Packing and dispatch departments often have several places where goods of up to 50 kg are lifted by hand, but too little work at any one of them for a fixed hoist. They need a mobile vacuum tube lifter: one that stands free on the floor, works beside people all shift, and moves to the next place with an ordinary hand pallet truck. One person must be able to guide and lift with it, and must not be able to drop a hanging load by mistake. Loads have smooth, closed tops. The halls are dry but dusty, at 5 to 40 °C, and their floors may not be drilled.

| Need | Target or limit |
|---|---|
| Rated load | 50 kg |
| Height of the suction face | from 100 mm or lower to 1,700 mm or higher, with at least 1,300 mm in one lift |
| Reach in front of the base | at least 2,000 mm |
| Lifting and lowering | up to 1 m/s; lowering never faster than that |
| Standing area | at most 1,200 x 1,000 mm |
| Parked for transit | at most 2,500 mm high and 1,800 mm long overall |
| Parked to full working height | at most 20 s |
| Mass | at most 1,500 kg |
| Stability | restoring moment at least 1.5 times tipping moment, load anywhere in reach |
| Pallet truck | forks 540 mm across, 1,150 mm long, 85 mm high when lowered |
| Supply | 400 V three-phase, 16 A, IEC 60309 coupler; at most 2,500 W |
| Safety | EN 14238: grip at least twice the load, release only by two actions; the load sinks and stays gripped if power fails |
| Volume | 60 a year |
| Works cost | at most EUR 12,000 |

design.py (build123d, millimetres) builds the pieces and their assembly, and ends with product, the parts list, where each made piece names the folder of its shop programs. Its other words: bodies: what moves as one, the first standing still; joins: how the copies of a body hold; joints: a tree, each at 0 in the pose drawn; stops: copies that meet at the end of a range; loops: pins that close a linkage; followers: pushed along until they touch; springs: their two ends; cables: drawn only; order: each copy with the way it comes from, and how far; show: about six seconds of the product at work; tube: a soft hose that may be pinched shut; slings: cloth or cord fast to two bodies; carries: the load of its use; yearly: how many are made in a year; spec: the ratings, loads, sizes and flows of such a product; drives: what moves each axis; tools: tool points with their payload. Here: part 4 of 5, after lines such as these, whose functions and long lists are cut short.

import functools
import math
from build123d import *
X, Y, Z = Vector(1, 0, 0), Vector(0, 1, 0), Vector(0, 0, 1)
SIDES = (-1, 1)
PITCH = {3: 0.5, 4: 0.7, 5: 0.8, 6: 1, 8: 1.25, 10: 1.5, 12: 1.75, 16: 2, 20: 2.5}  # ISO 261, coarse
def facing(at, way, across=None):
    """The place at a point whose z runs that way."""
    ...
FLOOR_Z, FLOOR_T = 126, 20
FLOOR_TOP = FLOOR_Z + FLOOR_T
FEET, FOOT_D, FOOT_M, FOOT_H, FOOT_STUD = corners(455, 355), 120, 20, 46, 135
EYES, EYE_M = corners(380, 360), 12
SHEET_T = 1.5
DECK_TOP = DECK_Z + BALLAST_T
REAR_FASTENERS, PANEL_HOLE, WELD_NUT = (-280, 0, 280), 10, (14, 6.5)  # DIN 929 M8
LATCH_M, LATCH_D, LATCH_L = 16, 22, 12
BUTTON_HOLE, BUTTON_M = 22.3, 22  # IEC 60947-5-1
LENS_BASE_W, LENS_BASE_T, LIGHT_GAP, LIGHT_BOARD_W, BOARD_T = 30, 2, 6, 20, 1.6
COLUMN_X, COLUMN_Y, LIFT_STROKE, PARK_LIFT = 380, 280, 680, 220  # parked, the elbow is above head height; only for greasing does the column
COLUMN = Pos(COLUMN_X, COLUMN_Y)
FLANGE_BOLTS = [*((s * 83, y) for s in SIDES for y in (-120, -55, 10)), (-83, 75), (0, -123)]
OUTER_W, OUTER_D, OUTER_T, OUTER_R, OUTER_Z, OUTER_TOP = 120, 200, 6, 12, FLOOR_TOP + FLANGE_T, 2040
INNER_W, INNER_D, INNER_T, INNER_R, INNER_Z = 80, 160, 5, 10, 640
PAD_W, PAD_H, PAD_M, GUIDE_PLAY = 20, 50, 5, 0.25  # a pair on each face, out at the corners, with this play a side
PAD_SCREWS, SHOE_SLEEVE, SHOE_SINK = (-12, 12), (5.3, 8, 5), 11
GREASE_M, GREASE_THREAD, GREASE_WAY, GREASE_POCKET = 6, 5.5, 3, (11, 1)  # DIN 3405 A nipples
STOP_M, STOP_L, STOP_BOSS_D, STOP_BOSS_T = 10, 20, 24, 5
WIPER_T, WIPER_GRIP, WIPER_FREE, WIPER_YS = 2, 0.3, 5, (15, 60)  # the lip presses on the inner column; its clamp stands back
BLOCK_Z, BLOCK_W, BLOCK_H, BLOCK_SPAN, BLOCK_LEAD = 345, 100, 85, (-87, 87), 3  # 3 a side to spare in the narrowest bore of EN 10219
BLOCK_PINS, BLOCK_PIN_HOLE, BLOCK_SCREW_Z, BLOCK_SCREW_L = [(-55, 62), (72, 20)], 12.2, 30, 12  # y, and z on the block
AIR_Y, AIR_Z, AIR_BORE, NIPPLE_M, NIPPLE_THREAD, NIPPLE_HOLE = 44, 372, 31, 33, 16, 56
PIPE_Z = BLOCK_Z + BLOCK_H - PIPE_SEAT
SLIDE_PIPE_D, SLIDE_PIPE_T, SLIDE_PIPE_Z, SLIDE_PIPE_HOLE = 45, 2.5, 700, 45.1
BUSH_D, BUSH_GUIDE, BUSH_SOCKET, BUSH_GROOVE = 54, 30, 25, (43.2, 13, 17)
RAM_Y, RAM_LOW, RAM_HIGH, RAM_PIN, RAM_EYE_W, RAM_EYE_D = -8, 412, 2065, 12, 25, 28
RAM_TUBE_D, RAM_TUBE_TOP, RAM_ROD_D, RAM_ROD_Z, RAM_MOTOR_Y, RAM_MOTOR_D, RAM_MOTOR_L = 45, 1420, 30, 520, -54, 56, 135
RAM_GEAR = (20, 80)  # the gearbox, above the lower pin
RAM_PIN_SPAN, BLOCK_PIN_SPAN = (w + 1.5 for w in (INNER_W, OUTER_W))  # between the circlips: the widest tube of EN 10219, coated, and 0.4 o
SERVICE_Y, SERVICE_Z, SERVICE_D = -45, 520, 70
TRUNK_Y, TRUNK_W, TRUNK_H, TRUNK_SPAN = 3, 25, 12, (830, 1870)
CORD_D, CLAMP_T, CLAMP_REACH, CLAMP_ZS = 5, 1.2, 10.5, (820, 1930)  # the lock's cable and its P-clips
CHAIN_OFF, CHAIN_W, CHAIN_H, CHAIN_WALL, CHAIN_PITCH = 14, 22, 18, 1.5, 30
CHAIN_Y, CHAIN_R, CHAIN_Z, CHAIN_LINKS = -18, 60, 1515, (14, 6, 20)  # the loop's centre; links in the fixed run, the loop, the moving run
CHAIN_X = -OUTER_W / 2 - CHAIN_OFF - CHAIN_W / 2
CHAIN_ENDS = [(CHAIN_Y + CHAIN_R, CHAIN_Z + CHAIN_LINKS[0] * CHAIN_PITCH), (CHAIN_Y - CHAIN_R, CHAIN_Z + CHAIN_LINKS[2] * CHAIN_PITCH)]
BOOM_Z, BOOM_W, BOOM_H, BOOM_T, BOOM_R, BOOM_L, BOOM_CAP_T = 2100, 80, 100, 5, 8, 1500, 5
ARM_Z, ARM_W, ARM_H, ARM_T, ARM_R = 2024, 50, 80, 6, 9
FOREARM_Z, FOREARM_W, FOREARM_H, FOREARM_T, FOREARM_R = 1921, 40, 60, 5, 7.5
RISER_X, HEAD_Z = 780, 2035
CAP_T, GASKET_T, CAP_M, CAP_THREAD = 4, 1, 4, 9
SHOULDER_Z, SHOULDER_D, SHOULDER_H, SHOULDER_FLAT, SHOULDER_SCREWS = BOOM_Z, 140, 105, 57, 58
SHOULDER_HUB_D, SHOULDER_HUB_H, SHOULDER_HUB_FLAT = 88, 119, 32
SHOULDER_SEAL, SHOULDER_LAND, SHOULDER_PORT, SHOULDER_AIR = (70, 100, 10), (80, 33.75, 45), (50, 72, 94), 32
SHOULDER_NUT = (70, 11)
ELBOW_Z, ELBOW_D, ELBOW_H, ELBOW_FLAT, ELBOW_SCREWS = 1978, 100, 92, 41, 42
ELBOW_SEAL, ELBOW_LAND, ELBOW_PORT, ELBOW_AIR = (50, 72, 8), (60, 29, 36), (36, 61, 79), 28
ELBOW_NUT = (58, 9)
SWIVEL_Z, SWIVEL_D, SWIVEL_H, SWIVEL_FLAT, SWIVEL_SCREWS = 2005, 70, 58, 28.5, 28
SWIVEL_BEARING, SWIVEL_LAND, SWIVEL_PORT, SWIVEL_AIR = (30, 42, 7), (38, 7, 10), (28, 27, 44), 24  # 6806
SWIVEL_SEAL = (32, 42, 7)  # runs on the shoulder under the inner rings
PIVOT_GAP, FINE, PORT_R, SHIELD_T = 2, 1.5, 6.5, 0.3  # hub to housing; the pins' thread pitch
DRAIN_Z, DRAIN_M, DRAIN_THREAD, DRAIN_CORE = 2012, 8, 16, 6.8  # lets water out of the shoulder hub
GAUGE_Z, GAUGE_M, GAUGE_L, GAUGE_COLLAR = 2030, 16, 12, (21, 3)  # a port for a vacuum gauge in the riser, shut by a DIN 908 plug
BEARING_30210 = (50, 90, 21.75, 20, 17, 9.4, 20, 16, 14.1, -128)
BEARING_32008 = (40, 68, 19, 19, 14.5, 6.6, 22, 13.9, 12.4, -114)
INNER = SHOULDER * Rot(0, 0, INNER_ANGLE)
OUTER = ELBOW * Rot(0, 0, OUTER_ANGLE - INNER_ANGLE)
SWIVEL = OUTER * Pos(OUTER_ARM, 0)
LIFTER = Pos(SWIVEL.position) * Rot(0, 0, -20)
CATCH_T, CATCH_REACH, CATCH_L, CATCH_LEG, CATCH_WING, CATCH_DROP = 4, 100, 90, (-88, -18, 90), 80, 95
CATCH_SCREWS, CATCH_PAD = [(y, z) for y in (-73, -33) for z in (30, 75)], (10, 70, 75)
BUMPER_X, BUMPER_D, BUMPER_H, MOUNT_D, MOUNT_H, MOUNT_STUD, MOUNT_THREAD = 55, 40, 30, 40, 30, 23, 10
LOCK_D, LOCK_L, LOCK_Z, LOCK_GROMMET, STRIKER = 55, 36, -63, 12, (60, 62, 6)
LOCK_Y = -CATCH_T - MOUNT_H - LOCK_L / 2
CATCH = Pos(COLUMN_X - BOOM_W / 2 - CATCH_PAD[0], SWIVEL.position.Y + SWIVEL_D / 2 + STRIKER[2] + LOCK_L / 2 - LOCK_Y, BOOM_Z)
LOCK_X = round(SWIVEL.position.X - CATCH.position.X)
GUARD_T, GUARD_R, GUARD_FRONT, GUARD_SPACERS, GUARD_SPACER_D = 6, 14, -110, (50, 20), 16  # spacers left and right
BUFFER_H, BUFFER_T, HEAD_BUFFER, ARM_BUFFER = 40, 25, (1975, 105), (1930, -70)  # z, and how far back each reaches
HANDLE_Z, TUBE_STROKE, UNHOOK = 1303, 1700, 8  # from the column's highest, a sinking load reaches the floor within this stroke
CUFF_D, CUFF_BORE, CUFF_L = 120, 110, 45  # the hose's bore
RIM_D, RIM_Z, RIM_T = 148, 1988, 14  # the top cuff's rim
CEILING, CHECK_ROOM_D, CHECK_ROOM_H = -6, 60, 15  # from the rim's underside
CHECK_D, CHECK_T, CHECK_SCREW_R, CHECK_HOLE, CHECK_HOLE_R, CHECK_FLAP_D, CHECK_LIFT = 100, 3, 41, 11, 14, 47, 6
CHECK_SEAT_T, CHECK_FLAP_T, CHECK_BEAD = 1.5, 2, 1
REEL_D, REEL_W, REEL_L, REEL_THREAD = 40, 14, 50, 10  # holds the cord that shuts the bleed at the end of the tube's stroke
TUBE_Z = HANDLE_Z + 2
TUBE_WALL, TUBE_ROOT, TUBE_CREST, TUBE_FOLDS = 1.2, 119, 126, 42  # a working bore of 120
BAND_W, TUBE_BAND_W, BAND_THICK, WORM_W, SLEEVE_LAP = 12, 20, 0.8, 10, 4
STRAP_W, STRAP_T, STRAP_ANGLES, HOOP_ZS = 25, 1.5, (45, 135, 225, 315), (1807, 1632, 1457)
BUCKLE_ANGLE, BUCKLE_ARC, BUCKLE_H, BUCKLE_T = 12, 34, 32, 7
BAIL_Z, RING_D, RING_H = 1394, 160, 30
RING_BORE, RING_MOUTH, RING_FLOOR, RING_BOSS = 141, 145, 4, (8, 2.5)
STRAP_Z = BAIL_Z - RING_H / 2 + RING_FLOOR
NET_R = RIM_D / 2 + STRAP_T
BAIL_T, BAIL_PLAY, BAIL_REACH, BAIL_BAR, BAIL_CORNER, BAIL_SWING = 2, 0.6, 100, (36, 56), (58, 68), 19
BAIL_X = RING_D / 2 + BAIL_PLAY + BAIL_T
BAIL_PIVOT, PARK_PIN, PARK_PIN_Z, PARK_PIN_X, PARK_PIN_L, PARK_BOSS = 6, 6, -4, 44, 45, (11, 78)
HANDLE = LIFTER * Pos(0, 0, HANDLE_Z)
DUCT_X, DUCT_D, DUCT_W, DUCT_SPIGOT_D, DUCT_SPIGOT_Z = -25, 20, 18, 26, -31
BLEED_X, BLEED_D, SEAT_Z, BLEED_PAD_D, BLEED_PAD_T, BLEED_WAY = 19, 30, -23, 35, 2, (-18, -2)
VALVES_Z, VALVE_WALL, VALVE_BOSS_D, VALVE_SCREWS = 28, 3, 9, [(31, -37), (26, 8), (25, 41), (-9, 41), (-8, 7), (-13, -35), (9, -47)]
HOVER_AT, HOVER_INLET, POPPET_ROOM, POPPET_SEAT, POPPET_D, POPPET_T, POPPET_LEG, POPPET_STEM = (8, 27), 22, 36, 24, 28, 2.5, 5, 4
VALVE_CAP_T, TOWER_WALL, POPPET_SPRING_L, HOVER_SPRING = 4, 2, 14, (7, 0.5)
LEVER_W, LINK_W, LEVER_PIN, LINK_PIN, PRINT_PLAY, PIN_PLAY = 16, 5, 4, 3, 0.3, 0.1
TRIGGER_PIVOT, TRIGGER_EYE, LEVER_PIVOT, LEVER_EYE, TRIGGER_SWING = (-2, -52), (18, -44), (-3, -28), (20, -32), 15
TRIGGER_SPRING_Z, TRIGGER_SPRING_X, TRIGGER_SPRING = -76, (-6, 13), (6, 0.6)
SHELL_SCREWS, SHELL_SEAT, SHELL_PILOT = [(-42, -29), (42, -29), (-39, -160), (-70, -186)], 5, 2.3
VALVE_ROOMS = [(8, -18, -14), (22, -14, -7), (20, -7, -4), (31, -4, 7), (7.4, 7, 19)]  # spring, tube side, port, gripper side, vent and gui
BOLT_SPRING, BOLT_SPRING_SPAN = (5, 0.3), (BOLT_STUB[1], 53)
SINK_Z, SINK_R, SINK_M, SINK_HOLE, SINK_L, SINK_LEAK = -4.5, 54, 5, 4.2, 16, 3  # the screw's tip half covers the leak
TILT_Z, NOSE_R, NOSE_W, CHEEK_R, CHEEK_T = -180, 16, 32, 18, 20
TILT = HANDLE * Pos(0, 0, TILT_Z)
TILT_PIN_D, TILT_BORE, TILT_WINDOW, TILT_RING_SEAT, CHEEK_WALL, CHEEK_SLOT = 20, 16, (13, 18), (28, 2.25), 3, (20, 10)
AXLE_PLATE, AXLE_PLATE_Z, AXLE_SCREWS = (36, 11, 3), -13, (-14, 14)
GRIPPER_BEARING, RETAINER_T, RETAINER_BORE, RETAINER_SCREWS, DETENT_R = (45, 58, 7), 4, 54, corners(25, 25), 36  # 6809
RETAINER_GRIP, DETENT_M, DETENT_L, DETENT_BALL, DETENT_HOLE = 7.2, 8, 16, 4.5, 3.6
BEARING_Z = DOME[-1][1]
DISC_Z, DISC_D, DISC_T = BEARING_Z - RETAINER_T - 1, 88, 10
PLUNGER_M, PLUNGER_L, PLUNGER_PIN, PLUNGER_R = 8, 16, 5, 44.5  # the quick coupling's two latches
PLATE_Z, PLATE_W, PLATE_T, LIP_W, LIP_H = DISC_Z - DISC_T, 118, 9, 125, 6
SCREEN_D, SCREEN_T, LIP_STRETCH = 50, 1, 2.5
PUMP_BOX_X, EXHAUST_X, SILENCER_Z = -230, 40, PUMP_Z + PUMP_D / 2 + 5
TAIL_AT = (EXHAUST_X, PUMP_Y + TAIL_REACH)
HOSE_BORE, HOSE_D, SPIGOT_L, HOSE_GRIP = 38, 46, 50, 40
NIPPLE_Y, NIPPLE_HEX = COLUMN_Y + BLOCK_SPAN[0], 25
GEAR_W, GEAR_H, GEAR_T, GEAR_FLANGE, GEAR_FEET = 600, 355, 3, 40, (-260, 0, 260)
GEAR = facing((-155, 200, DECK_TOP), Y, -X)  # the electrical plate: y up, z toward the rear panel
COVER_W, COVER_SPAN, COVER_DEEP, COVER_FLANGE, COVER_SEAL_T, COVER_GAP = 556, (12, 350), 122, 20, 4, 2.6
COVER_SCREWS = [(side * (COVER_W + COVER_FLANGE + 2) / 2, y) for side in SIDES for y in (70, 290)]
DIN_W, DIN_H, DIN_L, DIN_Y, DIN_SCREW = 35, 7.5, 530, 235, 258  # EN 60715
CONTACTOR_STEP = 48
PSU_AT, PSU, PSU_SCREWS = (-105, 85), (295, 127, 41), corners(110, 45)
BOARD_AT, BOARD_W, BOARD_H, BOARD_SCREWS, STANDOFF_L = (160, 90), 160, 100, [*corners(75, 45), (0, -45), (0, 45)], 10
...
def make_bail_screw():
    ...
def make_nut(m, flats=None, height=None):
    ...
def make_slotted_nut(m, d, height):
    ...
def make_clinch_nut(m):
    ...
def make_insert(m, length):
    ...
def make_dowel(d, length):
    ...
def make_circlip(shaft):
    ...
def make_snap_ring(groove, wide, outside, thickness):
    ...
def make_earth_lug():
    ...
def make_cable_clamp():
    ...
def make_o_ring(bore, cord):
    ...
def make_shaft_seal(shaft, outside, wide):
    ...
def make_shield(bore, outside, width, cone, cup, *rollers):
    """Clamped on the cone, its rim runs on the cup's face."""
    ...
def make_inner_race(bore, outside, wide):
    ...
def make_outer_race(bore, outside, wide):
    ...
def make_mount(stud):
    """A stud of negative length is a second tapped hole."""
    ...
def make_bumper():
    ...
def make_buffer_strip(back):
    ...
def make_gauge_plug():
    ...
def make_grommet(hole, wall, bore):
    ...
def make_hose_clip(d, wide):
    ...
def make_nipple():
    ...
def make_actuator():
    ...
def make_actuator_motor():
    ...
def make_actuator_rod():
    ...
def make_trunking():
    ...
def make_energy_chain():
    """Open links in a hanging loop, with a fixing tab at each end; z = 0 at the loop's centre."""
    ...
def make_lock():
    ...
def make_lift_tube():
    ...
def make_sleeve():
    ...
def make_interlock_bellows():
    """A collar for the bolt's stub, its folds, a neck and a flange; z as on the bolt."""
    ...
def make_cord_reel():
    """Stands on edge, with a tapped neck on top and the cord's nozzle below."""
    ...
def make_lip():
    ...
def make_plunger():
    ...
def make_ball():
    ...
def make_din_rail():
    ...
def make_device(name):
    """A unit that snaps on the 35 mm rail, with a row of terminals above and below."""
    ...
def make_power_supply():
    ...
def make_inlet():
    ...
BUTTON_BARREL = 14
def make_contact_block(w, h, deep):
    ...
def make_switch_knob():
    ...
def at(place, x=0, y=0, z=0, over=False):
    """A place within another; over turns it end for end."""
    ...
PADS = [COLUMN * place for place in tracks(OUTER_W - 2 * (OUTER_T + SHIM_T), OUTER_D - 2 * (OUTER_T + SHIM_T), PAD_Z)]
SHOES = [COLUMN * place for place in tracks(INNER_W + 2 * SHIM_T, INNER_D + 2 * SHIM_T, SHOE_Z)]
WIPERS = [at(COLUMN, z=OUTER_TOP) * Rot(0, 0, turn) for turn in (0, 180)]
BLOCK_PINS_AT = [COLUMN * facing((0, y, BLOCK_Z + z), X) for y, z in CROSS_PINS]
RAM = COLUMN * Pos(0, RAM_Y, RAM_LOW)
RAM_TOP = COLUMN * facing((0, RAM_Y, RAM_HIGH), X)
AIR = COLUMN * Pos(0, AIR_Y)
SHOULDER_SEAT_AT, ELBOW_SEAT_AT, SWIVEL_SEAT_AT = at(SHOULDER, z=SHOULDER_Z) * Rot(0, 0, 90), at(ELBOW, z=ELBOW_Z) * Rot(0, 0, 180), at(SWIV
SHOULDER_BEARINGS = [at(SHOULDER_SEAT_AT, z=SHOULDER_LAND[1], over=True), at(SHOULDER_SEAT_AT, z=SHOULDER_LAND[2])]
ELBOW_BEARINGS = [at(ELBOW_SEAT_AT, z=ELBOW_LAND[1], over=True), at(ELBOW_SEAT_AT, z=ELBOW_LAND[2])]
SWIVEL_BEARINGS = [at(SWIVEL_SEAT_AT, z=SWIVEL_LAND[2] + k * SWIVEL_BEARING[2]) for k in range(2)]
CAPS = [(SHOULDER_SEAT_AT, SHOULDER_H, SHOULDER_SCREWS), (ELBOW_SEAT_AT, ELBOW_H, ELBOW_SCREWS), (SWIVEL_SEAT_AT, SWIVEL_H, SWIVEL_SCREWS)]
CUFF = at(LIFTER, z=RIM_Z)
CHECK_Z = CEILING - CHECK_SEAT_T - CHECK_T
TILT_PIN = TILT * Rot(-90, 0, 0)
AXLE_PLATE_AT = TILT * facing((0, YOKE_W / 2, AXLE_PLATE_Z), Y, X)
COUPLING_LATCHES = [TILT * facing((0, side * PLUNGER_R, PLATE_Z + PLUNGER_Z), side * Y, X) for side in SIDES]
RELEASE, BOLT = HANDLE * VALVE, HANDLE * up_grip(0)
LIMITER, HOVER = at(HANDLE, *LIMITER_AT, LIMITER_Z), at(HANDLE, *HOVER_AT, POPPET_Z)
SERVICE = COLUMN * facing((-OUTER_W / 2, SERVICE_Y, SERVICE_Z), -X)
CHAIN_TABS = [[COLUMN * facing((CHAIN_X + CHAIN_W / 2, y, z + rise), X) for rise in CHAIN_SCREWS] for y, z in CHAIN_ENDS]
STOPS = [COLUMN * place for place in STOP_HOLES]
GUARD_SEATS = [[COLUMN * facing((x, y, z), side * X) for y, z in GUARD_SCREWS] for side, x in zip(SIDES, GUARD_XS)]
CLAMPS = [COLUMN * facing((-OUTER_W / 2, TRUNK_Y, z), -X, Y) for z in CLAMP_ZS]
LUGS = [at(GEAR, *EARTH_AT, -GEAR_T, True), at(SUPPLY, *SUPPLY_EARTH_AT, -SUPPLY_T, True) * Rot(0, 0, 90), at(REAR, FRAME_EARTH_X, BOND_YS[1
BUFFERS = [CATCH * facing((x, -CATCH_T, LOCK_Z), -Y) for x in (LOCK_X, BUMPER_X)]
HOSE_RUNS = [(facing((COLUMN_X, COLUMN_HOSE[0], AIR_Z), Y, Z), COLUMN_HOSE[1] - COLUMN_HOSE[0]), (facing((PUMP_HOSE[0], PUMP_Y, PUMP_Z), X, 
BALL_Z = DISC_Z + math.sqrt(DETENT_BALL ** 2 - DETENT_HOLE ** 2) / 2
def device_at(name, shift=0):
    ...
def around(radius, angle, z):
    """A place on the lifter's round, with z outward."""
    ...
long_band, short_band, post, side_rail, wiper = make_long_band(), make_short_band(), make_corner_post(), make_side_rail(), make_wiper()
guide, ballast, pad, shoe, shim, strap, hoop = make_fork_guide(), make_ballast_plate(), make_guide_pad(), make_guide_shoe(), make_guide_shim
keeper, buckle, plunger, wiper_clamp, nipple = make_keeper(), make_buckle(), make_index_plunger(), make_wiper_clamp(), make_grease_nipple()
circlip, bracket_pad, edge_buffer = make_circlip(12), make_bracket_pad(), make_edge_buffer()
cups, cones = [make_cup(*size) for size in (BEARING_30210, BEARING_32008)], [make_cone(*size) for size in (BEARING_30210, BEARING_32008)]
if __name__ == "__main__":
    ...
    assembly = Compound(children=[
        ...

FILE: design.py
        *[Pos(x, y, DECK_TOP + t) * make_cap_screw(8, 18) for places, t in ((FILTER_SCREWS, 4), (GEAR_SCREWS, GEAR_T), (SUPPLY_SCREWS, SUPPLY_T)) for x, y in places],  # Deck screw
        HOSE_RUNS[0][0] * ring(HOSE_BORE, HOSE_D, HOSE_RUNS[0][1]),  # Column hose-1
        HOSE_RUNS[1][0] * ring(HOSE_BORE, HOSE_D, HOSE_RUNS[1][1]),  # Pump hose-1
        *[at(start, z=z) * make_hose_clip(HOSE_D, BAND_W) for start, length in HOSE_RUNS for z in (10, length - 10 - BAND_W)],  # Hose clip
        Pos(*TAIL_AT, SILENCER_Z + 10) * make_hose_clip(HOSE_D, BAND_W),  # Hose clip-5
        GEAR * make_electrical_plate(),  # Electrical plate-1
        *[at(GEAR, x, y, -GEAR_T, True) * make_clinch_nut(5) for x, y in PLATE_NUTS],  # Plate nut
        at(GEAR, *EARTH_AT) * make_clinch_nut(5),  # Plate earth nut-1
        *[at(GEAR, x, y) * make_grommet(POWER_WAY, GEAR_T, 9) for x, y in POWER_WAYS.values()],  # Power grommet
        *[at(GEAR, x, y) * make_grommet(SIGNAL_WAY, GEAR_T, CORD_D) for x, y in SIGNAL_WAYS.values()],  # Signal grommet
        at(GEAR, 0, DIN_Y) * make_din_rail(),  # Device rail-1
        *[at(GEAR, side * DIN_SCREW, DIN_Y, 1) * make_button_screw(5, 8) for side in SIDES],  # Rail screw
        device_at("Circuit breaker") * make_device("Circuit breaker"),  # Circuit breaker-1
        device_at("Phase monitor") * make_device("Phase monitor"),  # Phase monitor-1
        *[device_at("Safety contactor", k * CONTACTOR_STEP) * make_device("Safety contactor") for k in range(2)],  # Safety contactor
        device_at("Motor protector") * make_device("Motor protector"),  # Motor protector-1
        device_at("Pump contactor") * make_device("Pump contactor"),  # Pump contactor-1
        device_at("Motor controller") * make_device("Motor controller"),  # Motor controller-1
        device_at("Safety relay") * make_device("Safety relay"),  # Safety relay-1
        device_at("Control supply") * make_device("Control supply"),  # Control supply-1
        device_at("Terminal strip") * make_device("Terminal strip"),  # Terminal strip-1
        at(GEAR, *PSU_AT) * make_power_supply(),  # Power supply-1
        *[at(GEAR, x, y, -GEAR_T, True) * make_button_screw(4, 8) for x, y in shifted(PSU_AT, PSU_SCREWS)],  # Power supply screw
        *[at(GEAR, x, y, -GEAR_T) * ring(3, 4.2, STANDOFF_L) for x, y in shifted(BOARD_AT, BOARD_SCREWS)],  # Standoff
        at(GEAR, *BOARD_AT, STANDOFF_L - GEAR_T) * make_control_board(),  # Control board-1
        *[at(GEAR, x, y, STANDOFF_L - GEAR_T + BOARD_T) * make_button_screw(3, 8) for x, y in shifted(BOARD_AT, BOARD_SCREWS)],  # Board screw
        GEAR * make_cover_seal(),  # Cover seal-1
        at(GEAR, z=COVER_GAP) * make_electrical_cover(),  # Electrical cover-1
        *[at(GEAR, x, y, COVER_GAP + SHEET_T) * make_button_screw(5, 12) for x, y in COVER_SCREWS],  # Cover screw
        *[place * make_earth_lug() for place in LUGS],  # Earth lug
        *[at(place, z=1) * ring(*TOOTHED_WASHER) for place in LUGS],  # Earth washer
        at(LUGS[0], z=1 + TOOTHED_WASHER[2]) * make_button_screw(5, 8),  # Plate earth screw-1
        at(LUGS[1], z=1 + TOOTHED_WASHER[2]) * make_button_screw(5, 10),  # Bracket earth screw-1
        at(LUGS[2], z=1 + TOOTHED_WASHER[2]) * make_button_screw(5, 6),  # Frame earth screw-1
        SUPPLY * make_supply_bracket(),  # Supply bracket-1
        at(SUPPLY, *INLET_AT) * make_inlet(),  # Mains inlet-1
        *[at(SUPPLY, x, y, 5) * make_button_screw(5, 16) for x, y in shifted(INLET_AT, INLET_SCREWS)],  # Inlet screw
        *[at(SUPPLY, x, y, -SUPPLY_T, True) * make_nut(5) for x, y in shifted(INLET_AT, INLET_SCREWS)],  # Inlet nut
        at(SUPPLY, *SUPPLY_EARTH_AT) * make_nut(5),  # Earth nut-1
        at(SUPPLY, *SWITCH_AT) * make_switch_knob(),  # Main switch knob-1
        at(SUPPLY, *SWITCH_AT, -SUPPLY_T, True) * make_slotted_nut(BUTTON_M, 29, 6),  # Button nut-6
        at(SUPPLY, *SWITCH_AT) * make_contact_block(46, 50, 40),  # Main switch-1
        at(COLUMN, z=FLOOR_TOP) * make_column_flange(),  # Column flange-1
        at(COLUMN, z=OUTER_Z) * make_outer_column(),  # Outer column-1
        *[at(COLUMN, x, y, OUTER_Z) * make_cap_screw(16, 35) for x, y in FLANGE_BOLTS],  # Flange bolt
        *[place * pad for place in PADS],  # Guide pad
        *[place * shim for place in (*PADS, *(at(place, over=True) for place in SHOES))],  # Guide shim
        *[COLUMN * place * make_button_screw(PAD_M, 18) for place in PAD_HOLES],  # Pad screw
        *[COLUMN * place * nipple for place in GREASE_HOLES],  # Grease nipple
        *[COLUMN * place * make_grommet(SERVICE_D, OUTER_T, 0) for place in HATCHES],  # Hatch plug
        *[place * wiper for place in WIPERS],  # Wiper
        *[at(place, z=WIPER_T) * wiper_clamp for place in WIPERS],  # Wiper clamp
        *[at(place, x, y, 2 * WIPER_T) * make_button_screw(3, 8) for place in WIPERS for x, y in WIPER_SCREWS],  # Wiper screw
        *[place * make_stop_boss() for place in STOPS],  # Stop boss
        *[at(place, z=STOP_BOSS_T) * make_set_screw(STOP_M, STOP_L) for place in STOPS],  # Stop screw
        at(COLUMN, z=BLOCK_Z) * make_foot_block(),  # Foot block-1
        *[place * make_block_pin() for place in BLOCK_PINS_AT],  # Block pin
        *[at(place, z=side * (BLOCK_PIN_SPAN / 2 + 0.05), over=side < 0) * circlip for side in SIDES for place in BLOCK_PINS_AT],  # Block circlip
        *[COLUMN * facing((side * (BLOCK_W / 2 + BLOCK_SCREW_L), RAM_Y, BLOCK_Z + BLOCK_SCREW_Z), side * X) * make_set_screw(10, BLOCK_SCREW_L) for side in SIDES],  # Block screw
        facing((COLUMN_X, NIPPLE_Y, AIR_Z), -Y) * make_nipple(),  # Hose nipple-1
        at(AIR, z=PIPE_Z) * make_stand_pipe(),  # Stand pipe-1
        RAM * make_actuator(),  # Actuator-1
        at(RAM, 0, RAM_MOTOR_Y, RAM_GEAR[1]) * make_actuator_motor(),  # Actuator motor-1
        RAM * facing((-50, 0, 0), X) * make_dowel(RAM_PIN, 100),  # Foot pin-1
        SERVICE * make_grommet(SERVICE_D, OUTER_T, 9),  # Service grommet-1
        *[place * make_cable_clamp() for place in CLAMPS],  # Cable clamp
        *[at(place, CLAMP_REACH, 0, 2 * CLAMP_T) * make_button_screw(4, 8) for place in CLAMPS],  # Cable clamp screw
        at(COLUMN, -(OUTER_W + TRUNK_H) / 2, TRUNK_Y, TRUNK_SPAN[0]) * make_trunking(),  # Trunking-1
        at(COLUMN, CHAIN_X, CHAIN_Y, CHAIN_Z) * make_energy_chain(),  # Energy chain-1
        *[place * ring(5.3, 10, CHAIN_OFF) for place in CHAIN_TABS[0]],  # Chain spacer
        *[at(place, z=-CHAIN_WALL, over=True) * make_button_screw(5, 20) for place in CHAIN_TABS[0]],  # Lower chain screw
        at(COLUMN, CHAIN_X + CHAIN_W / 2, *CHAIN_ENDS[1]) * make_chain_block(),  # Chain block-1
        *[at(place, z=-CHAIN_WALL, over=True) * make_button_screw(5, 10) for place in CHAIN_TABS[1]],  # Upper chain screw
        at(COLUMN, z=INNER_Z) * make_inner_column(),  # Inner column-1
        *[place * shoe for place in SHOES],  # Guide shoe
        *[at(place, 0, y) * ring(*SHOE_SLEEVE) for place in SHOES for y in PAD_SCREWS],  # Shoe sleeve
        *[at(place, 0, y, SHOE_SLEEVE[2]) * ring(*WASHER[5]) for place in SHOES for y in PAD_SCREWS],  # Shoe washer
        *[at(place, 0, y, SHOE_SLEEVE[2] + WASHER[5][2]) * make_button_screw(5, 12) for place in SHOES for y in PAD_SCREWS],  # Shoe screw
        at(AIR, z=SLIDE_PIPE_Z) * make_slide_pipe(),  # Slide pipe-1
        at(AIR, z=SLIDE_PIPE_Z - BUSH_GUIDE) * make_seal_bush(),  # Seal bush-1
        at(AIR, z=SLIDE_PIPE_Z - BUSH_GUIDE + sum(BUSH_GROOVE[1:]) / 2) * make_o_ring(37.5, 3),  # Pipe seal-1
        at(COLUMN, 0, RAM_Y, RAM_HIGH) * make_actuator_rod(),  # Actuator rod-1
        RAM_TOP * make_actuator_pin(),  # Actuator pin-1
        at(COLUMN, 0, RAM_Y, RAM_HIGH) * make_rod_guide(),  # Rod guide-1
        *[at(RAM_TOP, z=side * (RAM_PIN_SPAN / 2 + 0.05), over=side < 0) * circlip for side in SIDES],  # Pin circlip
        at(COLUMN, z=BOOM_Z + BOOM_H / 2) * make_boom(),  # Boom-1
        COLUMN * facing((0, BOOM_SPAN[1], BOOM_Z + BOOM_H / 2), Y, X) * make_boom_cap(),  # Boom cap-1
        at(CATCH, 0, *CATCH_MIDDLE) * bracket_pad,  # Bracket pad-1
        at(COLUMN, -BOOM_W / 2 - CATCH_PAD[0], 0, BOOM_Z + CATCH_MIDDLE[1]) * bracket_pad,  # Bracket pad-2
        at(COLUMN, BOOM_W / 2, 0, BOOM_Z + CATCH_MIDDLE[1]) * bracket_pad,  # Bracket pad-3
        COLUMN * make_left_guard(),  # Left guard-1
        COLUMN * make_right_guard(),  # Right guard-1
        *[at(place, over=True) * ring(8.4, GUARD_SPACER_D, GUARD_SPACERS[0]) for place in GUARD_SEATS[0]],  # Long guard spacer
        *[at(place, over=True) * ring(8.4, GUARD_SPACER_D, GUARD_SPACERS[1]) for place in GUARD_SEATS[1]],  # Short guard spacer
        *[at(place, z=GUARD_T) * make_cap_screw(8, 65) for place in GUARD_SEATS[0]],  # Long guard screw
        *[at(place, z=GUARD_T) * make_cap_screw(8, 35) for place in GUARD_SEATS[1]],  # Short guard screw
        at(COLUMN, z=HEAD_BUFFER[0]) * make_buffer_strip(HEAD_BUFFER[1]),  # Head buffer-1
        at(COLUMN, z=ARM_BUFFER[0]) * make_buffer_strip(ARM_BUFFER[1]),  # Arm buffer-1
        CATCH * make_parking_bracket(),  # Parking bracket-1
        *[CATCH * facing((-CATCH_T, y, z), -X) * make_button_screw(8, 12) for y, z in CATCH_SCREWS],  # Bracket screw
        BUFFERS[0] * make_mount(-MOUNT_THREAD),  # Lock mount-1
        at(BUFFERS[0], z=MOUNT_H) * make_lock(),  # Parking lock-1
        at(CATCH, LOCK_X, LOCK_Y) * make_grommet(LOCK_GROMMET, CATCH_T, CORD_D),  # Lock grommet-1
        BUFFERS[1] * make_bumper(),  # Bumper-1
        *[at(CATCH, x, -CATCH_T / 2, -CATCH_DROP) * Rot(0, 0, turn) * edge_buffer for x, turn in ((-CATCH_REACH, 180), (CATCH_WING, 0))],  # Edge buffer
        *[at(place, z=-CATCH_T, over=True) * make_button_screw(8, 12) for place in BUFFERS],  # Bumper screw
        SHOULDER_SEAT_AT * make_shoulder_housing(),  # Shoulder housing-1
        *[place * cups[0] for place in SHOULDER_BEARINGS],  # Shoulder cup
        *[place * cones[0] for place in SHOULDER_BEARINGS],  # Shoulder cone
        at(SHOULDER_SEAT_AT, z=SHOULDER_SEAL[2], over=True) * make_shaft_seal(*SHOULDER_SEAL),  # Shoulder seal-1
        at(INNER, z=SHOULDER_Z) * make_shoulder_hub(),  # Shoulder hub-1
        INNER * facing((-SHOULDER_HUB_D / 2, 0, DRAIN_Z), -X) * make_button_screw(DRAIN_M, 12),  # Drain screw-1
        at(SHOULDER_BEARINGS[1], z=BEARING_30210[2]) * make_shield(*BEARING_30210),  # Shoulder shield-1
        at(SHOULDER_BEARINGS[1], z=BEARING_30210[2] + SHIELD_T) * make_slotted_nut(BEARING_30210[0], *SHOULDER_NUT),  # Shoulder nut-1

        at(SHOULDER_SEAT_AT, z=SHOULDER_H) * make_shoulder_gasket(),  # Shoulder gasket-1
        at(SHOULDER_SEAT_AT, z=SHOULDER_H + GASKET_T) * make_shoulder_cap(),  # Shoulder cap-1
        at(INNER, z=ARM_Z) * make_inner_arm(),  # Inner arm-1
        ELBOW_SEAT_AT * make_elbow_housing(),  # Elbow housing-1
        *[place * cups[1] for place in ELBOW_BEARINGS],  # Elbow cup
        *[place * cones[1] for place in ELBOW_BEARINGS],  # Elbow cone
        at(ELBOW_SEAT_AT, z=ELBOW_SEAL[2], over=True) * make_shaft_seal(*ELBOW_SEAL),  # Elbow seal-1
        at(OUTER, z=ELBOW_Z) * make_elbow_hub(),  # Elbow hub-1
        at(ELBOW_BEARINGS[1], z=BEARING_32008[2]) * make_shield(*BEARING_32008),  # Elbow shield-1
        at(ELBOW_BEARINGS[1], z=BEARING_32008[2] + SHIELD_T) * make_slotted_nut(BEARING_32008[0], *ELBOW_NUT),  # Elbow nut-1
        at(ELBOW_SEAT_AT, z=ELBOW_H) * make_elbow_gasket(),  # Elbow gasket-1
        at(ELBOW_SEAT_AT, z=ELBOW_H + GASKET_T) * make_elbow_cap(),  # Elbow cap-1
        at(OUTER, z=FOREARM_Z) * make_outer_arm(),  # Outer arm-1
        at(OUTER, RISER_X, 0, FOREARM_Z) * make_riser(),  # Riser-1
        OUTER * facing((RISER_X - FOREARM_W / 2, 0, GAUGE_Z), -X) * make_gauge_plug(),  # Gauge plug-1
        at(OUTER, RISER_X, 0, HEAD_Z) * make_head_tube(),  # Head tube-1
        SWIVEL_SEAT_AT * make_swivel_housing(),  # Swivel housing-1
        facing(SWIVEL.position + Vector(0, SWIVEL_D / 2, BOOM_Z + LOCK_Z), Y, X) * make_striker(),  # Striker-1
        *[place * make_outer_race(*SWIVEL_BEARING) for place in SWIVEL_BEARINGS],  # Swivel outer ring
        *[place * make_inner_race(*SWIVEL_BEARING) for place in SWIVEL_BEARINGS],  # Swivel inner ring
        at(SWIVEL_SEAT_AT, z=SWIVEL_SEAL[2], over=True) * make_shaft_seal(*SWIVEL_SEAL),  # Swivel seal-1
        at(SWIVEL_SEAT_AT, z=SWIVEL_H) * make_swivel_gasket(),  # Swivel gasket-1
        at(SWIVEL_SEAT_AT, z=SWIVEL_H + GASKET_T) * make_swivel_cap(),  # Swivel cap-1
        *[at(seat, x, y, height + GASKET_T + CAP_T) * make_sunk_screw(CAP_M, 12) for seat, height, radius in CAPS for x, y in cap_screws(radius)],  # Cap screw
        CUFF * make_top_cuff(),  # Top cuff-1
        at(CUFF, z=SPINDLE_CLIP) * make_circlip(30),  # Swivel circlip-1
        at(CUFF, z=CEILING) * make_check_flap(),  # Check flap-1
        at(CUFF, z=CEILING - CHECK_SEAT_T) * make_check_seat(),  # Check seat-1
        at(CUFF, z=CHECK_Z) * make_check_plate(),  # Check plate-1
        at(CUFF, z=CHECK_Z) * make_cord_reel(),  # Cord reel-1
        at(CUFF, z=CHECK_Z + CHECK_T) * make_sunk_screw(4, 12),  # Reel screw-1
        *[at(CUFF, x, y, CHECK_Z, True) * make_cap_screw(4, 12) for x, y in CHECK_SCREWS],  # Check screw
        at(LIFTER, z=TUBE_Z) * make_lift_tube(),  # Lift tube-1
        at(LIFTER, z=TUBE_Z) * make_sleeve(),  # Sleeve-1
        *[at(LIFTER, z=z) * Rot(0, 0, 90) * make_hose_clip(CUFF_D + 2 * TUBE_WALL, TUBE_BAND_W) for z in (RIM_Z - TUBE_BAND_W, TUBE_Z)],  # Tube clip
        *[at(LIFTER, z=STRAP_Z) * Rot(0, 0, angle - STRAP_ARC / 2) * strap for angle in STRAP_ANGLES],  # Net strap
        *[at(LIFTER, z=z - STRAP_W / 2) * Rot(0, 0, STRAP_ANGLES[0]) * hoop for z in HOOP_ZS],  # Net hoop
        *[at(LIFTER, z=z - BUCKLE_H / 2) * Rot(0, 0, BUCKLE_ANGLE - BUCKLE_ARC / 2) * buckle for z in HOOP_ZS],  # Net buckle
        at(LIFTER, z=BAIL_Z) * make_net_ring(),  # Net ring-1
        *[around(RING_D / 2 + RING_BOSS[1], angle, BAIL_Z) * make_tapping_screw(9.5) for angle in STRAP_ANGLES],  # Ring screw
        *[around(NET_R, angle, RIM_Z + RIM_T / 2) * ring(*WASHER[4]) for angle in STRAP_ANGLES],  # Strap washer
        *[around(NET_R + WASHER[4][2], angle, RIM_Z + RIM_T / 2) * make_button_screw(4, 10) for angle in STRAP_ANGLES],  # Strap screw
        at(LIFTER, z=BAIL_Z) * make_bail(),  # Bail-1
        *[around(RING_D / 2, angle, BAIL_Z) * ring(6.4, 12, BAIL_PLAY) for angle in (0, 180)],  # Bail washer
        *[around(BAIL_X, angle, BAIL_Z) * make_bail_screw() for angle in (0, 180)],  # Bail screw
        *[around(RING_D / 2, angle, BAIL_Z) * make_insert(*BAIL_INSERT) for angle in (0, 180)],  # Bail insert
        HANDLE * make_valve_body(),  # Valve body-1
        *[around(PARK_PIN_X, angle, HANDLE_Z + PARK_PIN_Z) * make_dowel(PARK_PIN, PARK_PIN_L) for angle in (0, 180)],  # Parking pin
        around(SINK_R, -90, HANDLE_Z + SINK_Z) * make_set_screw(SINK_M, SINK_L),  # Sink screw-1
        LIMITER * make_limiter(),  # Limiter-1
        HOVER * make_poppet(),  # Poppet-1
        LIMITER * make_limiter_spring(),  # Limiter spring-1
        HOVER * make_hover_spring(),  # Hover spring-1
        at(HOVER, z=-POPPET_T - SINK_L, over=True) * make_set_screw(SINK_M, SINK_L),  # Hover screw-1
        at(HANDLE, z=VALVES_Z) * make_valve_gasket(),  # Valve gasket-1
        at(HANDLE, z=VALVES_Z + GASKET_T) * make_valve_cap(),  # Valve cap-1
        *[at(HANDLE, x, y, VALVES_Z + GASKET_T + VALVE_CAP_T) * make_tapping_screw(13) for x, y in VALVE_SCREWS],  # Valve screw
        at(HANDLE, DUCT_X, 0, DUCT_RING_Z) * make_o_ring(23, 2),  # Duct seal-1
        HANDLE * make_front_shell(),  # Front shell-1
        HANDLE * make_rear_shell(),  # Rear shell-1
        *[HANDLE * facing((x, -SHELL_SEAT, z), -Y) * make_tapping_screw(13) for x, z in SHELL_SCREWS],  # Shell screw
        HANDLE * make_palm_pad(),  # Palm pad-1
        HANDLE * make_trigger(),  # Trigger-1
        HANDLE * make_trigger_link(),  # Trigger link-1
        HANDLE * make_valve_lever(),  # Valve lever-1
        at(HANDLE, BLEED_X, 0, SEAT_Z - BLEED_PAD_T) * make_bleed_pad(),  # Bleed pad-1
        *[HANDLE * facing((x, -15, z), Y) * make_dowel(LEVER_PIN, 30) for x, z in (TRIGGER_PIVOT, LEVER_PIVOT)],  # Lever pin
        *[HANDLE * facing((x, -LEVER_W / 2, z), Y) * make_dowel(LINK_PIN, LEVER_W) for x, z in (TRIGGER_EYE, LEVER_EYE)],  # Link pin
        HANDLE * facing((TRIGGER_SPRING_X[0], 0, TRIGGER_SPRING_Z), X) * make_trigger_spring(),  # Trigger spring-1
        RELEASE * make_release_button(),  # Release button-1
        at(RELEASE, z=DISC_SPAN[0]) * make_release_disc(),  # Release disc-1
        at(RELEASE, z=VALVE_ROOMS[0][1]) * make_release_spring(),  # Release spring-1
        BOLT * make_interlock_bolt(),  # Interlock bolt-1
        BOLT * make_interlock_bellows(),  # Interlock bellows-1
        at(BOLT, z=BOLT_SPRING_SPAN[0]) * make_interlock_spring(),  # Interlock spring-1
        TILT * make_yoke(),  # Yoke-1
        TILT_PIN * make_tilt_pin(),  # Tilt pin-1
        *[at(TILT_PIN, z=side * (CHEEK_IN + NOSE_W / 2 - TILT_RING_SEAT[1]) / 2) * make_o_ring(21, 3) for side in SIDES],  # Tilt seal
        at(TILT_PIN, z=TILT_GROOVE_Y) * make_o_ring(16.5, 2),  # Tilt pin seal-1
        AXLE_PLATE_AT * make_axle_plate(),  # Axle plate-1
        *[at(AXLE_PLATE_AT, x, 0, AXLE_PLATE[2]) * make_tapping_screw(9.5) for x in AXLE_SCREWS],  # Axle screw
        at(TILT, z=BEARING_Z) * make_outer_race(*GRIPPER_BEARING),  # Gripper outer ring-1
        at(TILT, z=BEARING_Z) * make_inner_race(*GRIPPER_BEARING),  # Gripper inner ring-1
        at(TILT, z=sum(YOKE_RING[1:]) / 2) * make_o_ring(31.5, 2),  # Gripper seal-1
        at(TILT, z=BEARING_Z - RETAINER_T) * make_retainer(),  # Retainer-1
        *[at(TILT, x, y, BEARING_Z + RETAINER_GRIP) * ring(*WASHER[4]) for x, y in RETAINER_SCREWS],  # Retainer washer
        *[at(TILT, x, y, BEARING_Z + RETAINER_GRIP + WASHER[4][2]) * make_cap_screw(4, 12) for x, y in RETAINER_SCREWS],  # Retainer screw
        at(TILT, DETENT_R, 0, DISC_Z + 0.5, True) * make_plunger(),  # Detent-1
        at(TILT, DETENT_R, 0, BALL_Z) * make_ball(),  # Detent ball-1
        TILT * make_gripper_spindle(),  # Gripper spindle-1
        at(TILT, z=BEARING_TOP) * make_snap_ring(*SNAP_45),  # Gripper circlip-1
        at(TILT, z=PLATE_Z) * make_gripper_plate(),  # Gripper plate-1
        at(TILT, z=sum(COUPLING_GROOVE[1:]) / 2) * make_o_ring(31.5, 2),  # Coupling seal-1
        *[at(place, z=PLUNGER_L) * make_insert(PLUNGER_M, PLUNGER_L) for place in COUPLING_LATCHES],  # Coupling insert
        *[place * plunger for place in COUPLING_LATCHES],  # Coupling latch
        at(TILT, z=PLATE_Z) * make_lip(),  # Lip-1
        at(TILT, z=PLATE_Z - PLATE_T - SCREEN_T) * make_screen(),  # Screen-1
    ])


# ---- The product
def made(material, finish, *names, **more):
    return {name: {"folder": name.lower().replace(" ", "_"), "material": material, "finish": finish, **more} for name in names}


def standard(size, *names, **more):
    return {name: {"bought": size, **more} for name in names}


def unit(sold_as, name, material, finish, grams, *threads, **more):
    return {name: {"bought": sold_as, "material": material, "finish": finish, "grams": grams, **({"threads": list(threads)} if threads else {}), **more}}


def thread(male, d, pitch, start, end, x=0, y=0):
    return {"male": male, "d": d, "pitch": pitch, "from": [x, y, start], "to": [x, y, end]}


def copies(name, last, first=1):
    return [f"{name}-{k}" for k in range(first, last + 1)]


def one(*names):
    return [f"{name}-1" for name in names]


def joined(kind, first, *others):
    return [[first, other, kind] for other in others]


def point(place, *local):
    return [round(v, 3) for v in (place * Pos(*local or (0, 0, 0))).position]


def way_of(place, way):
    return [round(v, 5) for v in (place * Pos(way)).position - place.position]


def put(names, way=None, travel=60, **more):
    return {"put": [names] if isinstance(names, str) else names, **({"from": list(way), "travel": travel} if way else {}), **more}


def group(name, *steps):
    return {"group": name, "steps": list(steps)}


WHITE, BLUE, BLACK, ZINC = "#dde0e3 paint", "#0a24c8 paint", "black paint", "zinc steel"
WHITE_PLASTIC, BLUE_PLASTIC, BLACK_PLASTIC, GREY_PLASTIC, RUBBER = "#e6e8ec plastic", "#1230b8 plastic", "black plastic", "grey plastic", "black rubber"
S235, S355, DC01, STAINLESS, ALUMINIUM = "mild steel S235", "structural steel S355", "steel DC01", "stainless steel 304", "aluminium 6061-T6"
PUMP_UNIT = "dry rotary vane vacuum pump 50 m3/h, 400 V 1.5 kW, with relief valve at 600 mbar, thermostat and silencer"
RAM_UNIT = "ball screw linear actuator 24 V 20 A, 4000 N, 55 mm/s, stroke 680, with holding brake, built-in end switches, position potentiometer and plug"
FOOT_UNIT, LATCH_UNIT, DETENT_UNIT = "levelling foot M20 x 135, base 120, 2000 kg", "quarter-turn latch M16 with cranked cam", "spring ball plunger M8, 16 long, 18 N, acetal ball"
STOP_UNIT, SWITCH_UNIT = "emergency stop button 22 mm, 32 mm head, twist release, 2 NC", "main switch 3-pole 400 V 16 A, centre mounting, with terminal covers"
PUMP_BUTTON_UNIT, BUTTON_UNIT = "industrial push button 22 mm, white, 1 NO", "industrial push button 22 mm, black, 1 NO"
SHOULDER_UNIT, ELBOW_UNIT = "taper roller bearing 30210, 50 x 90 x 21.75", "taper roller bearing 32008, 40 x 68 x 19"
SWIVEL_UNIT, GRIPPER_UNIT = "ball bearing 6806-2RS C3, 30 x 42 x 7", "ball bearing 6809-2RS, 45 x 58 x 7"
BUFFER_UNIT, PALE_RUBBER = "buffer strip 40 x 25 of cellular polyurethane", "#d9dcdf rubber"
CIRCLIP_UNIT = "shaft circlip DIN 471 12 x 1, groove 11.5 x 1.1"
RACE = ("bearing steel 100Cr6", "ground steel")
SET_SCREW_UNIT, SET_SCREW = "thread-forming set screw 5 x 16", ("steel", "blackened steel", 2.2, thread(True, SINK_M, -PITCH[SINK_M], -SINK_L, 0))
BARREL, MOUNT_HOLE = thread(True, BUTTON_M, 1.5, -BUTTON_BARREL, 0), thread(False, 8, PITCH[8], MOUNT_H - MOUNT_THREAD, MOUNT_H)

pieces = {
    **made(S235, WHITE, "Floor plate", "Long band", "Short band", "Keeper", "Fork guide", "Corner post", "Front rail", "Side rail", "Rear rail",
           "Bracket pad", "Chain block", "Striker", "Shoulder cap", "Elbow cap", "Swivel cap"),
    **made(S235, "dark grey paint", "Ballast plate", "Deck plate"),
    **made(DC01, WHITE, "Front panel", "Left panel", "Right panel", "Rear panel"),
    **made(DC01, BLUE, "Hood top", "Hood left", "Hood right"),
    **made(DC01, BLACK, "Console"),
    **made("galvanised steel DX51D", ZINC, "Electrical plate", "Electrical cover", "Supply bracket"),
    **made("foam", "dark grey foam", "Front lining", "Left lining", "Right lining", "Rear lining", "Cover seal"),
    **made(S355, WHITE, "Column flange", "Outer column", "Inner column", "Slide pipe", "Boom", "Boom cap", "Shoulder housing", "Shoulder hub", "Inner arm",
           "Elbow housing", "Elbow hub", "Outer arm", "Riser", "Head tube", "Swivel housing", "Stop boss", "Parking bracket", "Left guard", "Right guard"),
    **made(STAINLESS, "stainless steel", "Light frame", "Guide shim", "Wiper clamp", "Stand pipe", "Bail", "Axle plate", "Retainer"),
    **made("alloy steel 42CrMo4", ZINC, "Actuator pin", "Block pin"),
    **made(STAINLESS, BLACK, "Screen"),
    **made(ALUMINIUM, "aluminium", "Foot block", "Check plate", "Tilt pin"),
    **made(ALUMINIUM, "black anodised aluminium", "Top cuff"),
    **made(ALUMINIUM, "anodised aluminium", "Gripper spindle"),
    **made("phosphor bronze", "bronze", "Seal bush"),
    **made("acetal (POM)", WHITE_PLASTIC, "Guide pad", "Guide shoe"),
    **made("acrylic", "#f4fff6 plastic", "Light lens"),
    **made("rubber NBR", RUBBER, "Wiper", "Shoulder gasket", "Elbow gasket", "Swivel gasket", "Check seat", "Valve gasket", "Bleed pad", "Release disc"),
    **made("fabric", "black fabric", "Net strap", "Net hoop"),
    **made("PA12", WHITE_PLASTIC, "Valve body", "Front shell", "Rear shell", "Yoke", "Check flap", "Valve cap", "Limiter", "Poppet", "Gripper plate", "Rod guide"),
    **made("PA12", BLACK_PLASTIC, "Trigger", "Trigger link", "Valve lever", "Interlock bolt", "Net ring"),
    **made("PA12", BLUE_PLASTIC, "Palm pad", "Release button"),
    **made("spring steel", "steel", "Trigger spring", "Release spring", "Interlock spring", "Limiter spring", "Hover spring"),
    **made("FR4", "green", "Control board", "Light board"),
    **standard("ISO4762 M16x200", "Ballast bolt"), **standard("ISO4762 M16x35", "Flange bolt"), **standard("ISO4026 M10x12", "Block screw"),
    **standard("ISO4762 M8x65", "Long guard screw"), **standard("ISO4762 M8x35", "Short guard screw"),
    **standard("ISO4026 M10x20", "Stop screw"), **standard("ISO4762 M8x18", "Pump screw", "Deck screw"),
    **standard("ISO4762 M6x12", "Hood screw"), **standard("ISO4762 M4x12", "Retainer screw", "Check screw"),
    **standard("ISO7380 M8x16", "Panel screw", finish=ZINC), **standard("ISO7380 M8x12", "Bracket screw", "Bumper screw", "Drain screw", finish=ZINC),
    **standard("ISO7380 M5x18", "Pad screw"),
    **standard("ISO7380 M5x20", "Lower chain screw"), **standard("ISO7380 M5x16", "Inlet screw"), **standard("ISO7380 M5x12", "Shoe screw", "Fan screw", "Cover screw"),
    **standard("ISO7380 M5x10", "Upper chain screw", "Bracket earth screw"), **standard("ISO7380 M5x8", "Rail screw", "Plate earth screw"),
    **standard("ISO7380 M5x6", "Frame earth screw"), **standard("ISO7380 M3x8", "Wiper screw", "Board screw"), **standard("ISO7380 M4x10", "Strap screw"),
    **standard("ISO7380 M4x8", "Console screw", "Cable clamp screw", "Power supply screw"), **standard("TAPPING 2.9x9.5", "Ring screw", "Axle screw"),
    **standard("ISO7380 M3x16", "Light screw"), **standard("ISO10642 M4x12", "Cap screw", "Reel screw"),
    **standard("TAPPING 2.9x13", "Shell screw", "Valve screw"), **standard("ISO4032 M20", "Foot nut"), **standard("ISO4032 M5", "Fan nut", "Inlet nut", "Earth nut"),
    **standard("ISO4032 M4", "Console nut"), **standard("ISO7089 M4", "Strap washer", "Retainer washer"),
    **standard("ISO4032 M3", "Light nut"), **standard("ISO7089 M20", "Foot washer"), **standard("ISO7089 M16", "Ballast washer"),
    **standard("ISO7089 M5", "Shoe washer"), **standard("CLINCH M6", "Hood nut"), **standard("CLINCH M5", "Plate nut", "Plate earth nut"),
    **standard("INSERT M5x6", "Bail insert"), **standard("INSERT M8x16", "Coupling insert"), **standard("STANDOFF M3x10", "Standoff"),
    **standard("ISO2338 12x100", "Foot pin"), **standard("ISO2338 6x45", "Parking pin"), **standard("ISO2338 4x30", "Lever pin"), **standard("ISO2338 3x16", "Link pin"),
    **standard("ORING 37.5x3", "Pipe seal"), **standard("ORING 23x2", "Duct seal"), **standard("ORING 21x3", "Tilt seal"),
    **standard("ORING 16.5x2", "Tilt pin seal"), **standard("ORING 31.5x2", "Gripper seal", "Coupling seal"),
    **unit(FOOT_UNIT, "Foot pad", "PA6-GF30", BLACK_PLASTIC, 260),
    **unit(FOOT_UNIT, "Foot stud", "steel", ZINC, 370, thread(True, FOOT_M, PITCH[FOOT_M], FOOT_H + 12, FOOT_H + FOOT_STUD)),
    **unit("eye bolt DIN580 M12, 340 kg", "Lashing eye", "steel", ZINC, 160, thread(True, EYE_M, PITCH[EYE_M], 1 - FLOOR_T, 0)),
    **unit(LATCH_UNIT, "Latch", "zinc", "chrome", 22, thread(True, LATCH_M, 1, -LATCH_L, 0)),
    **unit(LATCH_UNIT, "Latch nut", "steel", ZINC, 4, thread(False, LATCH_M, 1, 0, 3)),
    **unit(LATCH_UNIT, "Latch cam", "steel", ZINC, 18),
    **unit("axial fan 180 x 180 x 65, 24 V 25 W, 600 m3/h", "Fan", "PBT-GF30", BLACK_PLASTIC, 750),
    **unit("weld nut DIN 929 M8", "Rail nut", "steel", WHITE, 6, thread(False, 8, PITCH[8], 0, WELD_NUT[1])), **unit("weld-on earth tab 6.3 x 0.8", "Earth tab", "steel", "steel", 0.8),
    **unit("yellow legend disc 45 for a 22 mm stop button", "Stop legend", "PVC", "yellow plastic", 1),
    **unit(STOP_UNIT, "Stop button", "PA6", "red plastic", 23, BARREL), **unit(STOP_UNIT, "Stop contacts", "PA6", GREY_PLASTIC, 28),
    **unit(PUMP_BUTTON_UNIT, "Pump button", "PA6", WHITE_PLASTIC, 12, BARREL), **unit(PUMP_BUTTON_UNIT, "Pump contacts", "PA6", GREY_PLASTIC, 15),
    **unit(BUTTON_UNIT, "Push button", "PA6", BLACK_PLASTIC, 12, BARREL), **unit(BUTTON_UNIT, "Button contacts", "PA6", GREY_PLASTIC, 15),
    **unit("slotted ring nut M22x1.5", "Button nut", "PA6", GREY_PLASTIC, 3, thread(False, BUTTON_M, 1.5, 0, 6)),
    **unit(SWITCH_UNIT, "Main switch knob", "PA6", "red plastic", 35, BARREL), **unit(SWITCH_UNIT, "Main switch", "PA6", GREY_PLASTIC, 110),
    **unit("panel inlet IEC 60309, 400 V 16 A, 3P+N+E, with terminal cover", "Mains inlet", "PA6", "red plastic", 140),
    **unit("spacer sleeve 5.3 x 8 x 5", "Shoe sleeve", "steel", ZINC, 1.1),
    **unit("spacer sleeve 8.4 x 16 x 50", "Long guard spacer", "steel", ZINC, 57), **unit("spacer sleeve 8.4 x 16 x 20", "Short guard spacer", "steel", ZINC, 23),
    **unit(f"{BUFFER_UNIT}, cut to 646", "Head buffer", "rubber", PALE_RUBBER, 355), **unit(f"{BUFFER_UNIT}, cut to 296", "Arm buffer", "rubber", PALE_RUBBER, 160),
    **unit("push-on edge buffer for 4 mm plate, bead 20, cut to 60", "Edge buffer", "rubber", RUBBER, 22),
    **unit("funnel-type grease nipple DIN 3405 A M6", "Grease nipple", "steel", ZINC, 1.8, thread(True, GREASE_M, PITCH[GREASE_M], -GREASE_THREAD, 0)),
    **unit("screw plug DIN908 M16x1.5, steel, hexagon socket 8", "Gauge plug", "steel", "blackened steel", 22, thread(True, GAUGE_M, FINE, -GAUGE_L, 0)),
    **unit("blind grommet for a 70 hole in 6 mm", "Hatch plug", "rubber", RUBBER, 16),
    **unit("spacer sleeve 3.2 x 6 x 6", "Light spacer", "PA6", WHITE_PLASTIC, 0.2),
    **unit("spacer sleeve 5.3 x 10 x 14", "Chain spacer", "aluminium", "aluminium", 2), **unit("nylon P-clip 5 mm, 10 wide, M4", "Cable clamp", "PA6", BLACK_PLASTIC, 0.6),
    **unit("anti-vibration mount 40 x 30 M8, stud 23 and tapped hole", "Pump mount", "steel", BLACK, 85, thread(True, 8, PITCH[8], -MOUNT_STUD, 0), MOUNT_HOLE),
    **unit("anti-vibration mount 40 x 30 M8, two tapped holes", "Lock mount", "steel", BLACK, 80, thread(False, 8, PITCH[8], 0, MOUNT_THREAD), MOUNT_HOLE),
    **unit("rubber buffer 40 x 30 with tapped steel plate M8", "Bumper", "rubber", RUBBER, 50, thread(False, 8, PITCH[8], 0, 10)),
    **unit(PUMP_UNIT, "Pump", "cast iron", "grey paint", 34000), **unit(PUMP_UNIT, "Pump motor", "aluminium", "#4a5866 paint", 18000),
    **unit(PUMP_UNIT, "Silencer", "steel", BLACK, 750), **unit("hot air hose 38 x 46, cut to 509", "Exhaust hose", "silicone", "#b5502d rubber", 310),
    **unit("vacuum dust filter 100 m3/h with paper cartridge, spigots 38", "Filter", "steel", BLACK, 2400),
    **unit("suction hose 38 x 46, cut to 263", "Column hose", "TPU", GREY_PLASTIC, 150), **unit("suction hose 38 x 46, cut to 115", "Pump hose", "TPU", GREY_PLASTIC, 65),
    **unit("worm-drive hose clip 32-50", "Hose clip", STAINLESS, "stainless steel", 22), **unit("wide band clamp 122-130, band 20", "Tube clip", STAINLESS, BLACK, 65, flexible=True),
    **unit("hose nipple M33x2 for 38 bore", "Hose nipple", "brass", "brass", 330, thread(True, NIPPLE_M, 2, -NIPPLE_THREAD, 0)),
    **unit("top-hat rail EN 60715 35 x 7.5, cut to 530", "Device rail", "steel", ZINC, 180),
    **unit("circuit breaker 3-pole 400 V C16", "Circuit breaker", "PA6", WHITE_PLASTIC, 330),
    **unit("phase sequence monitor 400 V", "Phase monitor", "PA6", GREY_PLASTIC, 110),
    **unit("motor protection switch 400 V 2.5 to 4 A", "Motor protector", "PA6", GREY_PLASTIC, 290),
    **unit("contactor 400 V 9 A with mirror contact, coil 24 V 3 W", "Safety contactor", "PA6", "dark grey plastic", 320),
    **unit("contactor 400 V 9 A, coil 24 V 3 W", "Pump contactor", "PA6", "dark grey plastic", 300),
    **unit("two-channel safety relay 24 V with manual reset and feedback loop", "Safety relay", "PA6", "yellow plastic", 190),
    **unit("rail-mounted DC motor controller 24 V 30 A, with ramps, current limit, brake output and potentiometer input", "Motor controller", "PA6", GREY_PLASTIC, 260),
    **unit("rail-mounted power supply 230 V to 24 V 96 W, 4 A", "Control supply", "PA6", GREY_PLASTIC, 380),
    **unit("terminal strip 10 x 4 mm2 with fuse and earth terminals", "Terminal strip", "PA6", GREY_PLASTIC, 130),
    **unit("enclosed power supply 230 V to 24 V 960 W, 40 A", "Power supply", "aluminium", "aluminium", 1950, *(thread(False, 4, PITCH[4], 0, 6, x, y) for x, y in PSU_SCREWS)),
    **unit("ring terminal M5, 2.5 mm2", "Earth lug", "copper", "tin", 1.3), **unit("toothed lock washer DIN 6798 A M5", "Earth washer", "spring steel", ZINC, 0.25),
    **unit(RAM_UNIT, "Actuator", "aluminium", "aluminium", 4600), **unit(RAM_UNIT, "Actuator motor", "steel", BLACK, 1500),
    **unit(RAM_UNIT, "Actuator rod", "stainless steel", "chrome", 3200),
    **unit("membrane grommet for a 70 hole in 6 mm", "Service grommet", "rubber", RUBBER, 16), **unit("membrane grommet for a 12 hole in 4 mm", "Lock grommet", "rubber", RUBBER, 1),
    **unit("membrane grommet for a 16 hole in 3 mm", "Power grommet", "rubber", RUBBER, 1), **unit("membrane grommet for a 12 hole in 3 mm", "Signal grommet", "rubber", RUBBER, 0.8),
    **unit("self-adhesive mini trunking 25 x 12, cut to 1040", "Trunking", "PVC", "#aeb6bd plastic", 102),
    **unit("one-piece band energy chain 19 x 15 inside, R60, 40 links, with end tabs", "Energy chain", "PA6", BLACK_PLASTIC, 170, flexible=True),
    **unit("permanent holding magnet 55 x 36, 500 N, released by 24 V 6 W, with position sensor", "Parking lock", "steel", ZINC, 520, thread(True, 8, PITCH[8], -8, 0)),
    **unit(SHOULDER_UNIT, "Shoulder cup", *RACE, 178), **unit(SHOULDER_UNIT, "Shoulder cone", *RACE, 362),
    **unit(ELBOW_UNIT, "Elbow cup", *RACE, 89), **unit(ELBOW_UNIT, "Elbow cone", *RACE, 181),
    **unit(SWIVEL_UNIT, "Swivel outer ring", *RACE, 17), **unit(SWIVEL_UNIT, "Swivel inner ring", *RACE, 9),
    **unit(GRIPPER_UNIT, "Gripper outer ring", *RACE, 26), **unit(GRIPPER_UNIT, "Gripper inner ring", *RACE, 14),
    **unit("sheet steel sealing ring for bearing 30210", "Shoulder shield", "steel", ZINC, 12), **unit("sheet steel sealing ring for bearing 32008", "Elbow shield", "steel", ZINC, 7),
    # The seals face outward, so that the outside air presses their lips on
    **unit("rotary shaft seal 70 x 100 x 10, type A, nbr", "Shoulder seal", "rubber", RUBBER, 75),
    **unit("rotary shaft seal 50 x 72 x 8, type A, nbr", "Elbow seal", "rubber", RUBBER, 36),
    **unit("rotary shaft seal 32 x 42 x 7, type A, nbr", "Swivel seal", "rubber", RUBBER, 10),
    **unit("self-locking slotted nut M50x1.5", "Shoulder nut", "steel", "steel", 150, thread(False, BEARING_30210[0], FINE, 0, SHOULDER_NUT[1])),
    **unit("self-locking slotted nut M40x1.5", "Elbow nut", "steel", "steel", 85, thread(False, BEARING_32008[0], FINE, 0, ELBOW_NUT[1])),
    **unit(CIRCLIP_UNIT, "Pin circlip", "spring steel", "blackened steel", 0.5), **unit(CIRCLIP_UNIT, "Block circlip", "spring steel", "blackened steel", 0.5),
    **unit("shaft snap ring SW 45, groove 43.8 x 1.6", "Gripper circlip", "spring steel", "blackened steel", 3.8),
    **unit("shaft circlip DIN 471 30 x 1.5, groove 28.6 x 1.6", "Swivel circlip", "spring steel", "blackened steel", 3.2),

    **unit("vacuum lift hose 120, coated fabric on spring wire, 2430 long", "Lift tube", "fabric", "black fabric", 2490, flexible=True),
    **unit("spring cord reel 40 x 14, pull 0.8 N, 1660 of cord, with an elastic tail of 0.5 N/mm", "Cord reel", "PA6", BLACK_PLASTIC, 35, thread(False, 4, PITCH[4], -REEL_THREAD, 0)),
    **unit("miniature bellows 15 x 23, three folds, wall 0.4, nbr 40 Shore A, with collar and flange", "Interlock bellows", "rubber NBR", RUBBER, 0.8, flexible=True),
    **unit("round bellows cover 130, 2430 long", "Sleeve", "fabric", "#0b1a8c fabric", 340, flexible=True),
    **unit("low-head shoulder screw 6 x 2.6, M5", "Bail screw", "stainless steel", "stainless steel", 3, thread(True, 5, PITCH[5], -BAIL_PLAY - BAIL_T - BAIL_THREAD, -BAIL_PLAY - BAIL_T)),
    **unit(SET_SCREW_UNIT, "Sink screw", *SET_SCREW), **unit(SET_SCREW_UNIT, "Hover screw", *SET_SCREW),
    **unit("wave spring washer 12 x 6.4 x 0.2, 40 N at its working height of 0.6", "Bail washer", "stainless spring steel 301", "stainless steel", 0.13, flexible=True),
    **unit("side release buckle for 25 webbing, curved", "Net buckle", "acetal (POM)", BLACK_PLASTIC, 9),
    **unit("index plunger M8 with pull ring and rest position, pin 5", "Coupling latch", "stainless steel", "stainless steel", 11, thread(True, PLUNGER_M, PITCH[PLUNGER_M], 0, PLUNGER_L)),
    **unit(DETENT_UNIT, "Detent", "steel", "blackened steel", 4, thread(True, DETENT_M, PITCH[DETENT_M], -DETENT_L, 0)),
    **unit(DETENT_UNIT, "Detent ball", "acetal (POM)", WHITE_PLASTIC, 0.07),
    **unit("sealing lip for an oval suction plate 245 x 125", "Lip", "silicone", PALE_RUBBER, 36),
}

bodies = {
    "frame": ["Floor plate-1"],
    "column": [*one("Inner column", "Slide pipe", "Seal bush", "Pipe seal", "Actuator rod", "Rod guide", "Actuator pin", "Boom", "Boom cap", "Shoulder housing",
                    "Parking bracket", "Parking lock", "Chain block", "Lock mount", "Lock grommet", "Bumper", "Shoulder seal", "Shoulder gasket", "Shoulder cap",
                    "Left guard", "Right guard", "Head buffer", "Arm buffer"),
               *copies("Guide shoe", 8), *copies("Guide shim", 16, 9), *copies("Shoe sleeve", 16), *copies("Shoe washer", 16), *copies("Shoe screw", 16), *copies("Bracket pad", 3),
               *(c for name in ("Bracket screw", "Cap screw", "Long guard spacer", "Short guard spacer", "Long guard screw", "Short guard screw") for c in copies(name, 4)),
               *(c for name in ("Pin circlip", "Bumper screw", "Edge buffer", "Shoulder cup", "Upper chain screw") for c in copies(name, 2))],
    "inner arm": [*one("Shoulder hub", "Drain screw", "Shoulder shield", "Shoulder nut", "Inner arm", "Elbow housing", "Elbow seal", "Elbow gasket", "Elbow cap"),
                  *copies("Shoulder cone", 2), *copies("Elbow cup", 2), *copies("Cap screw", 8, 5)],
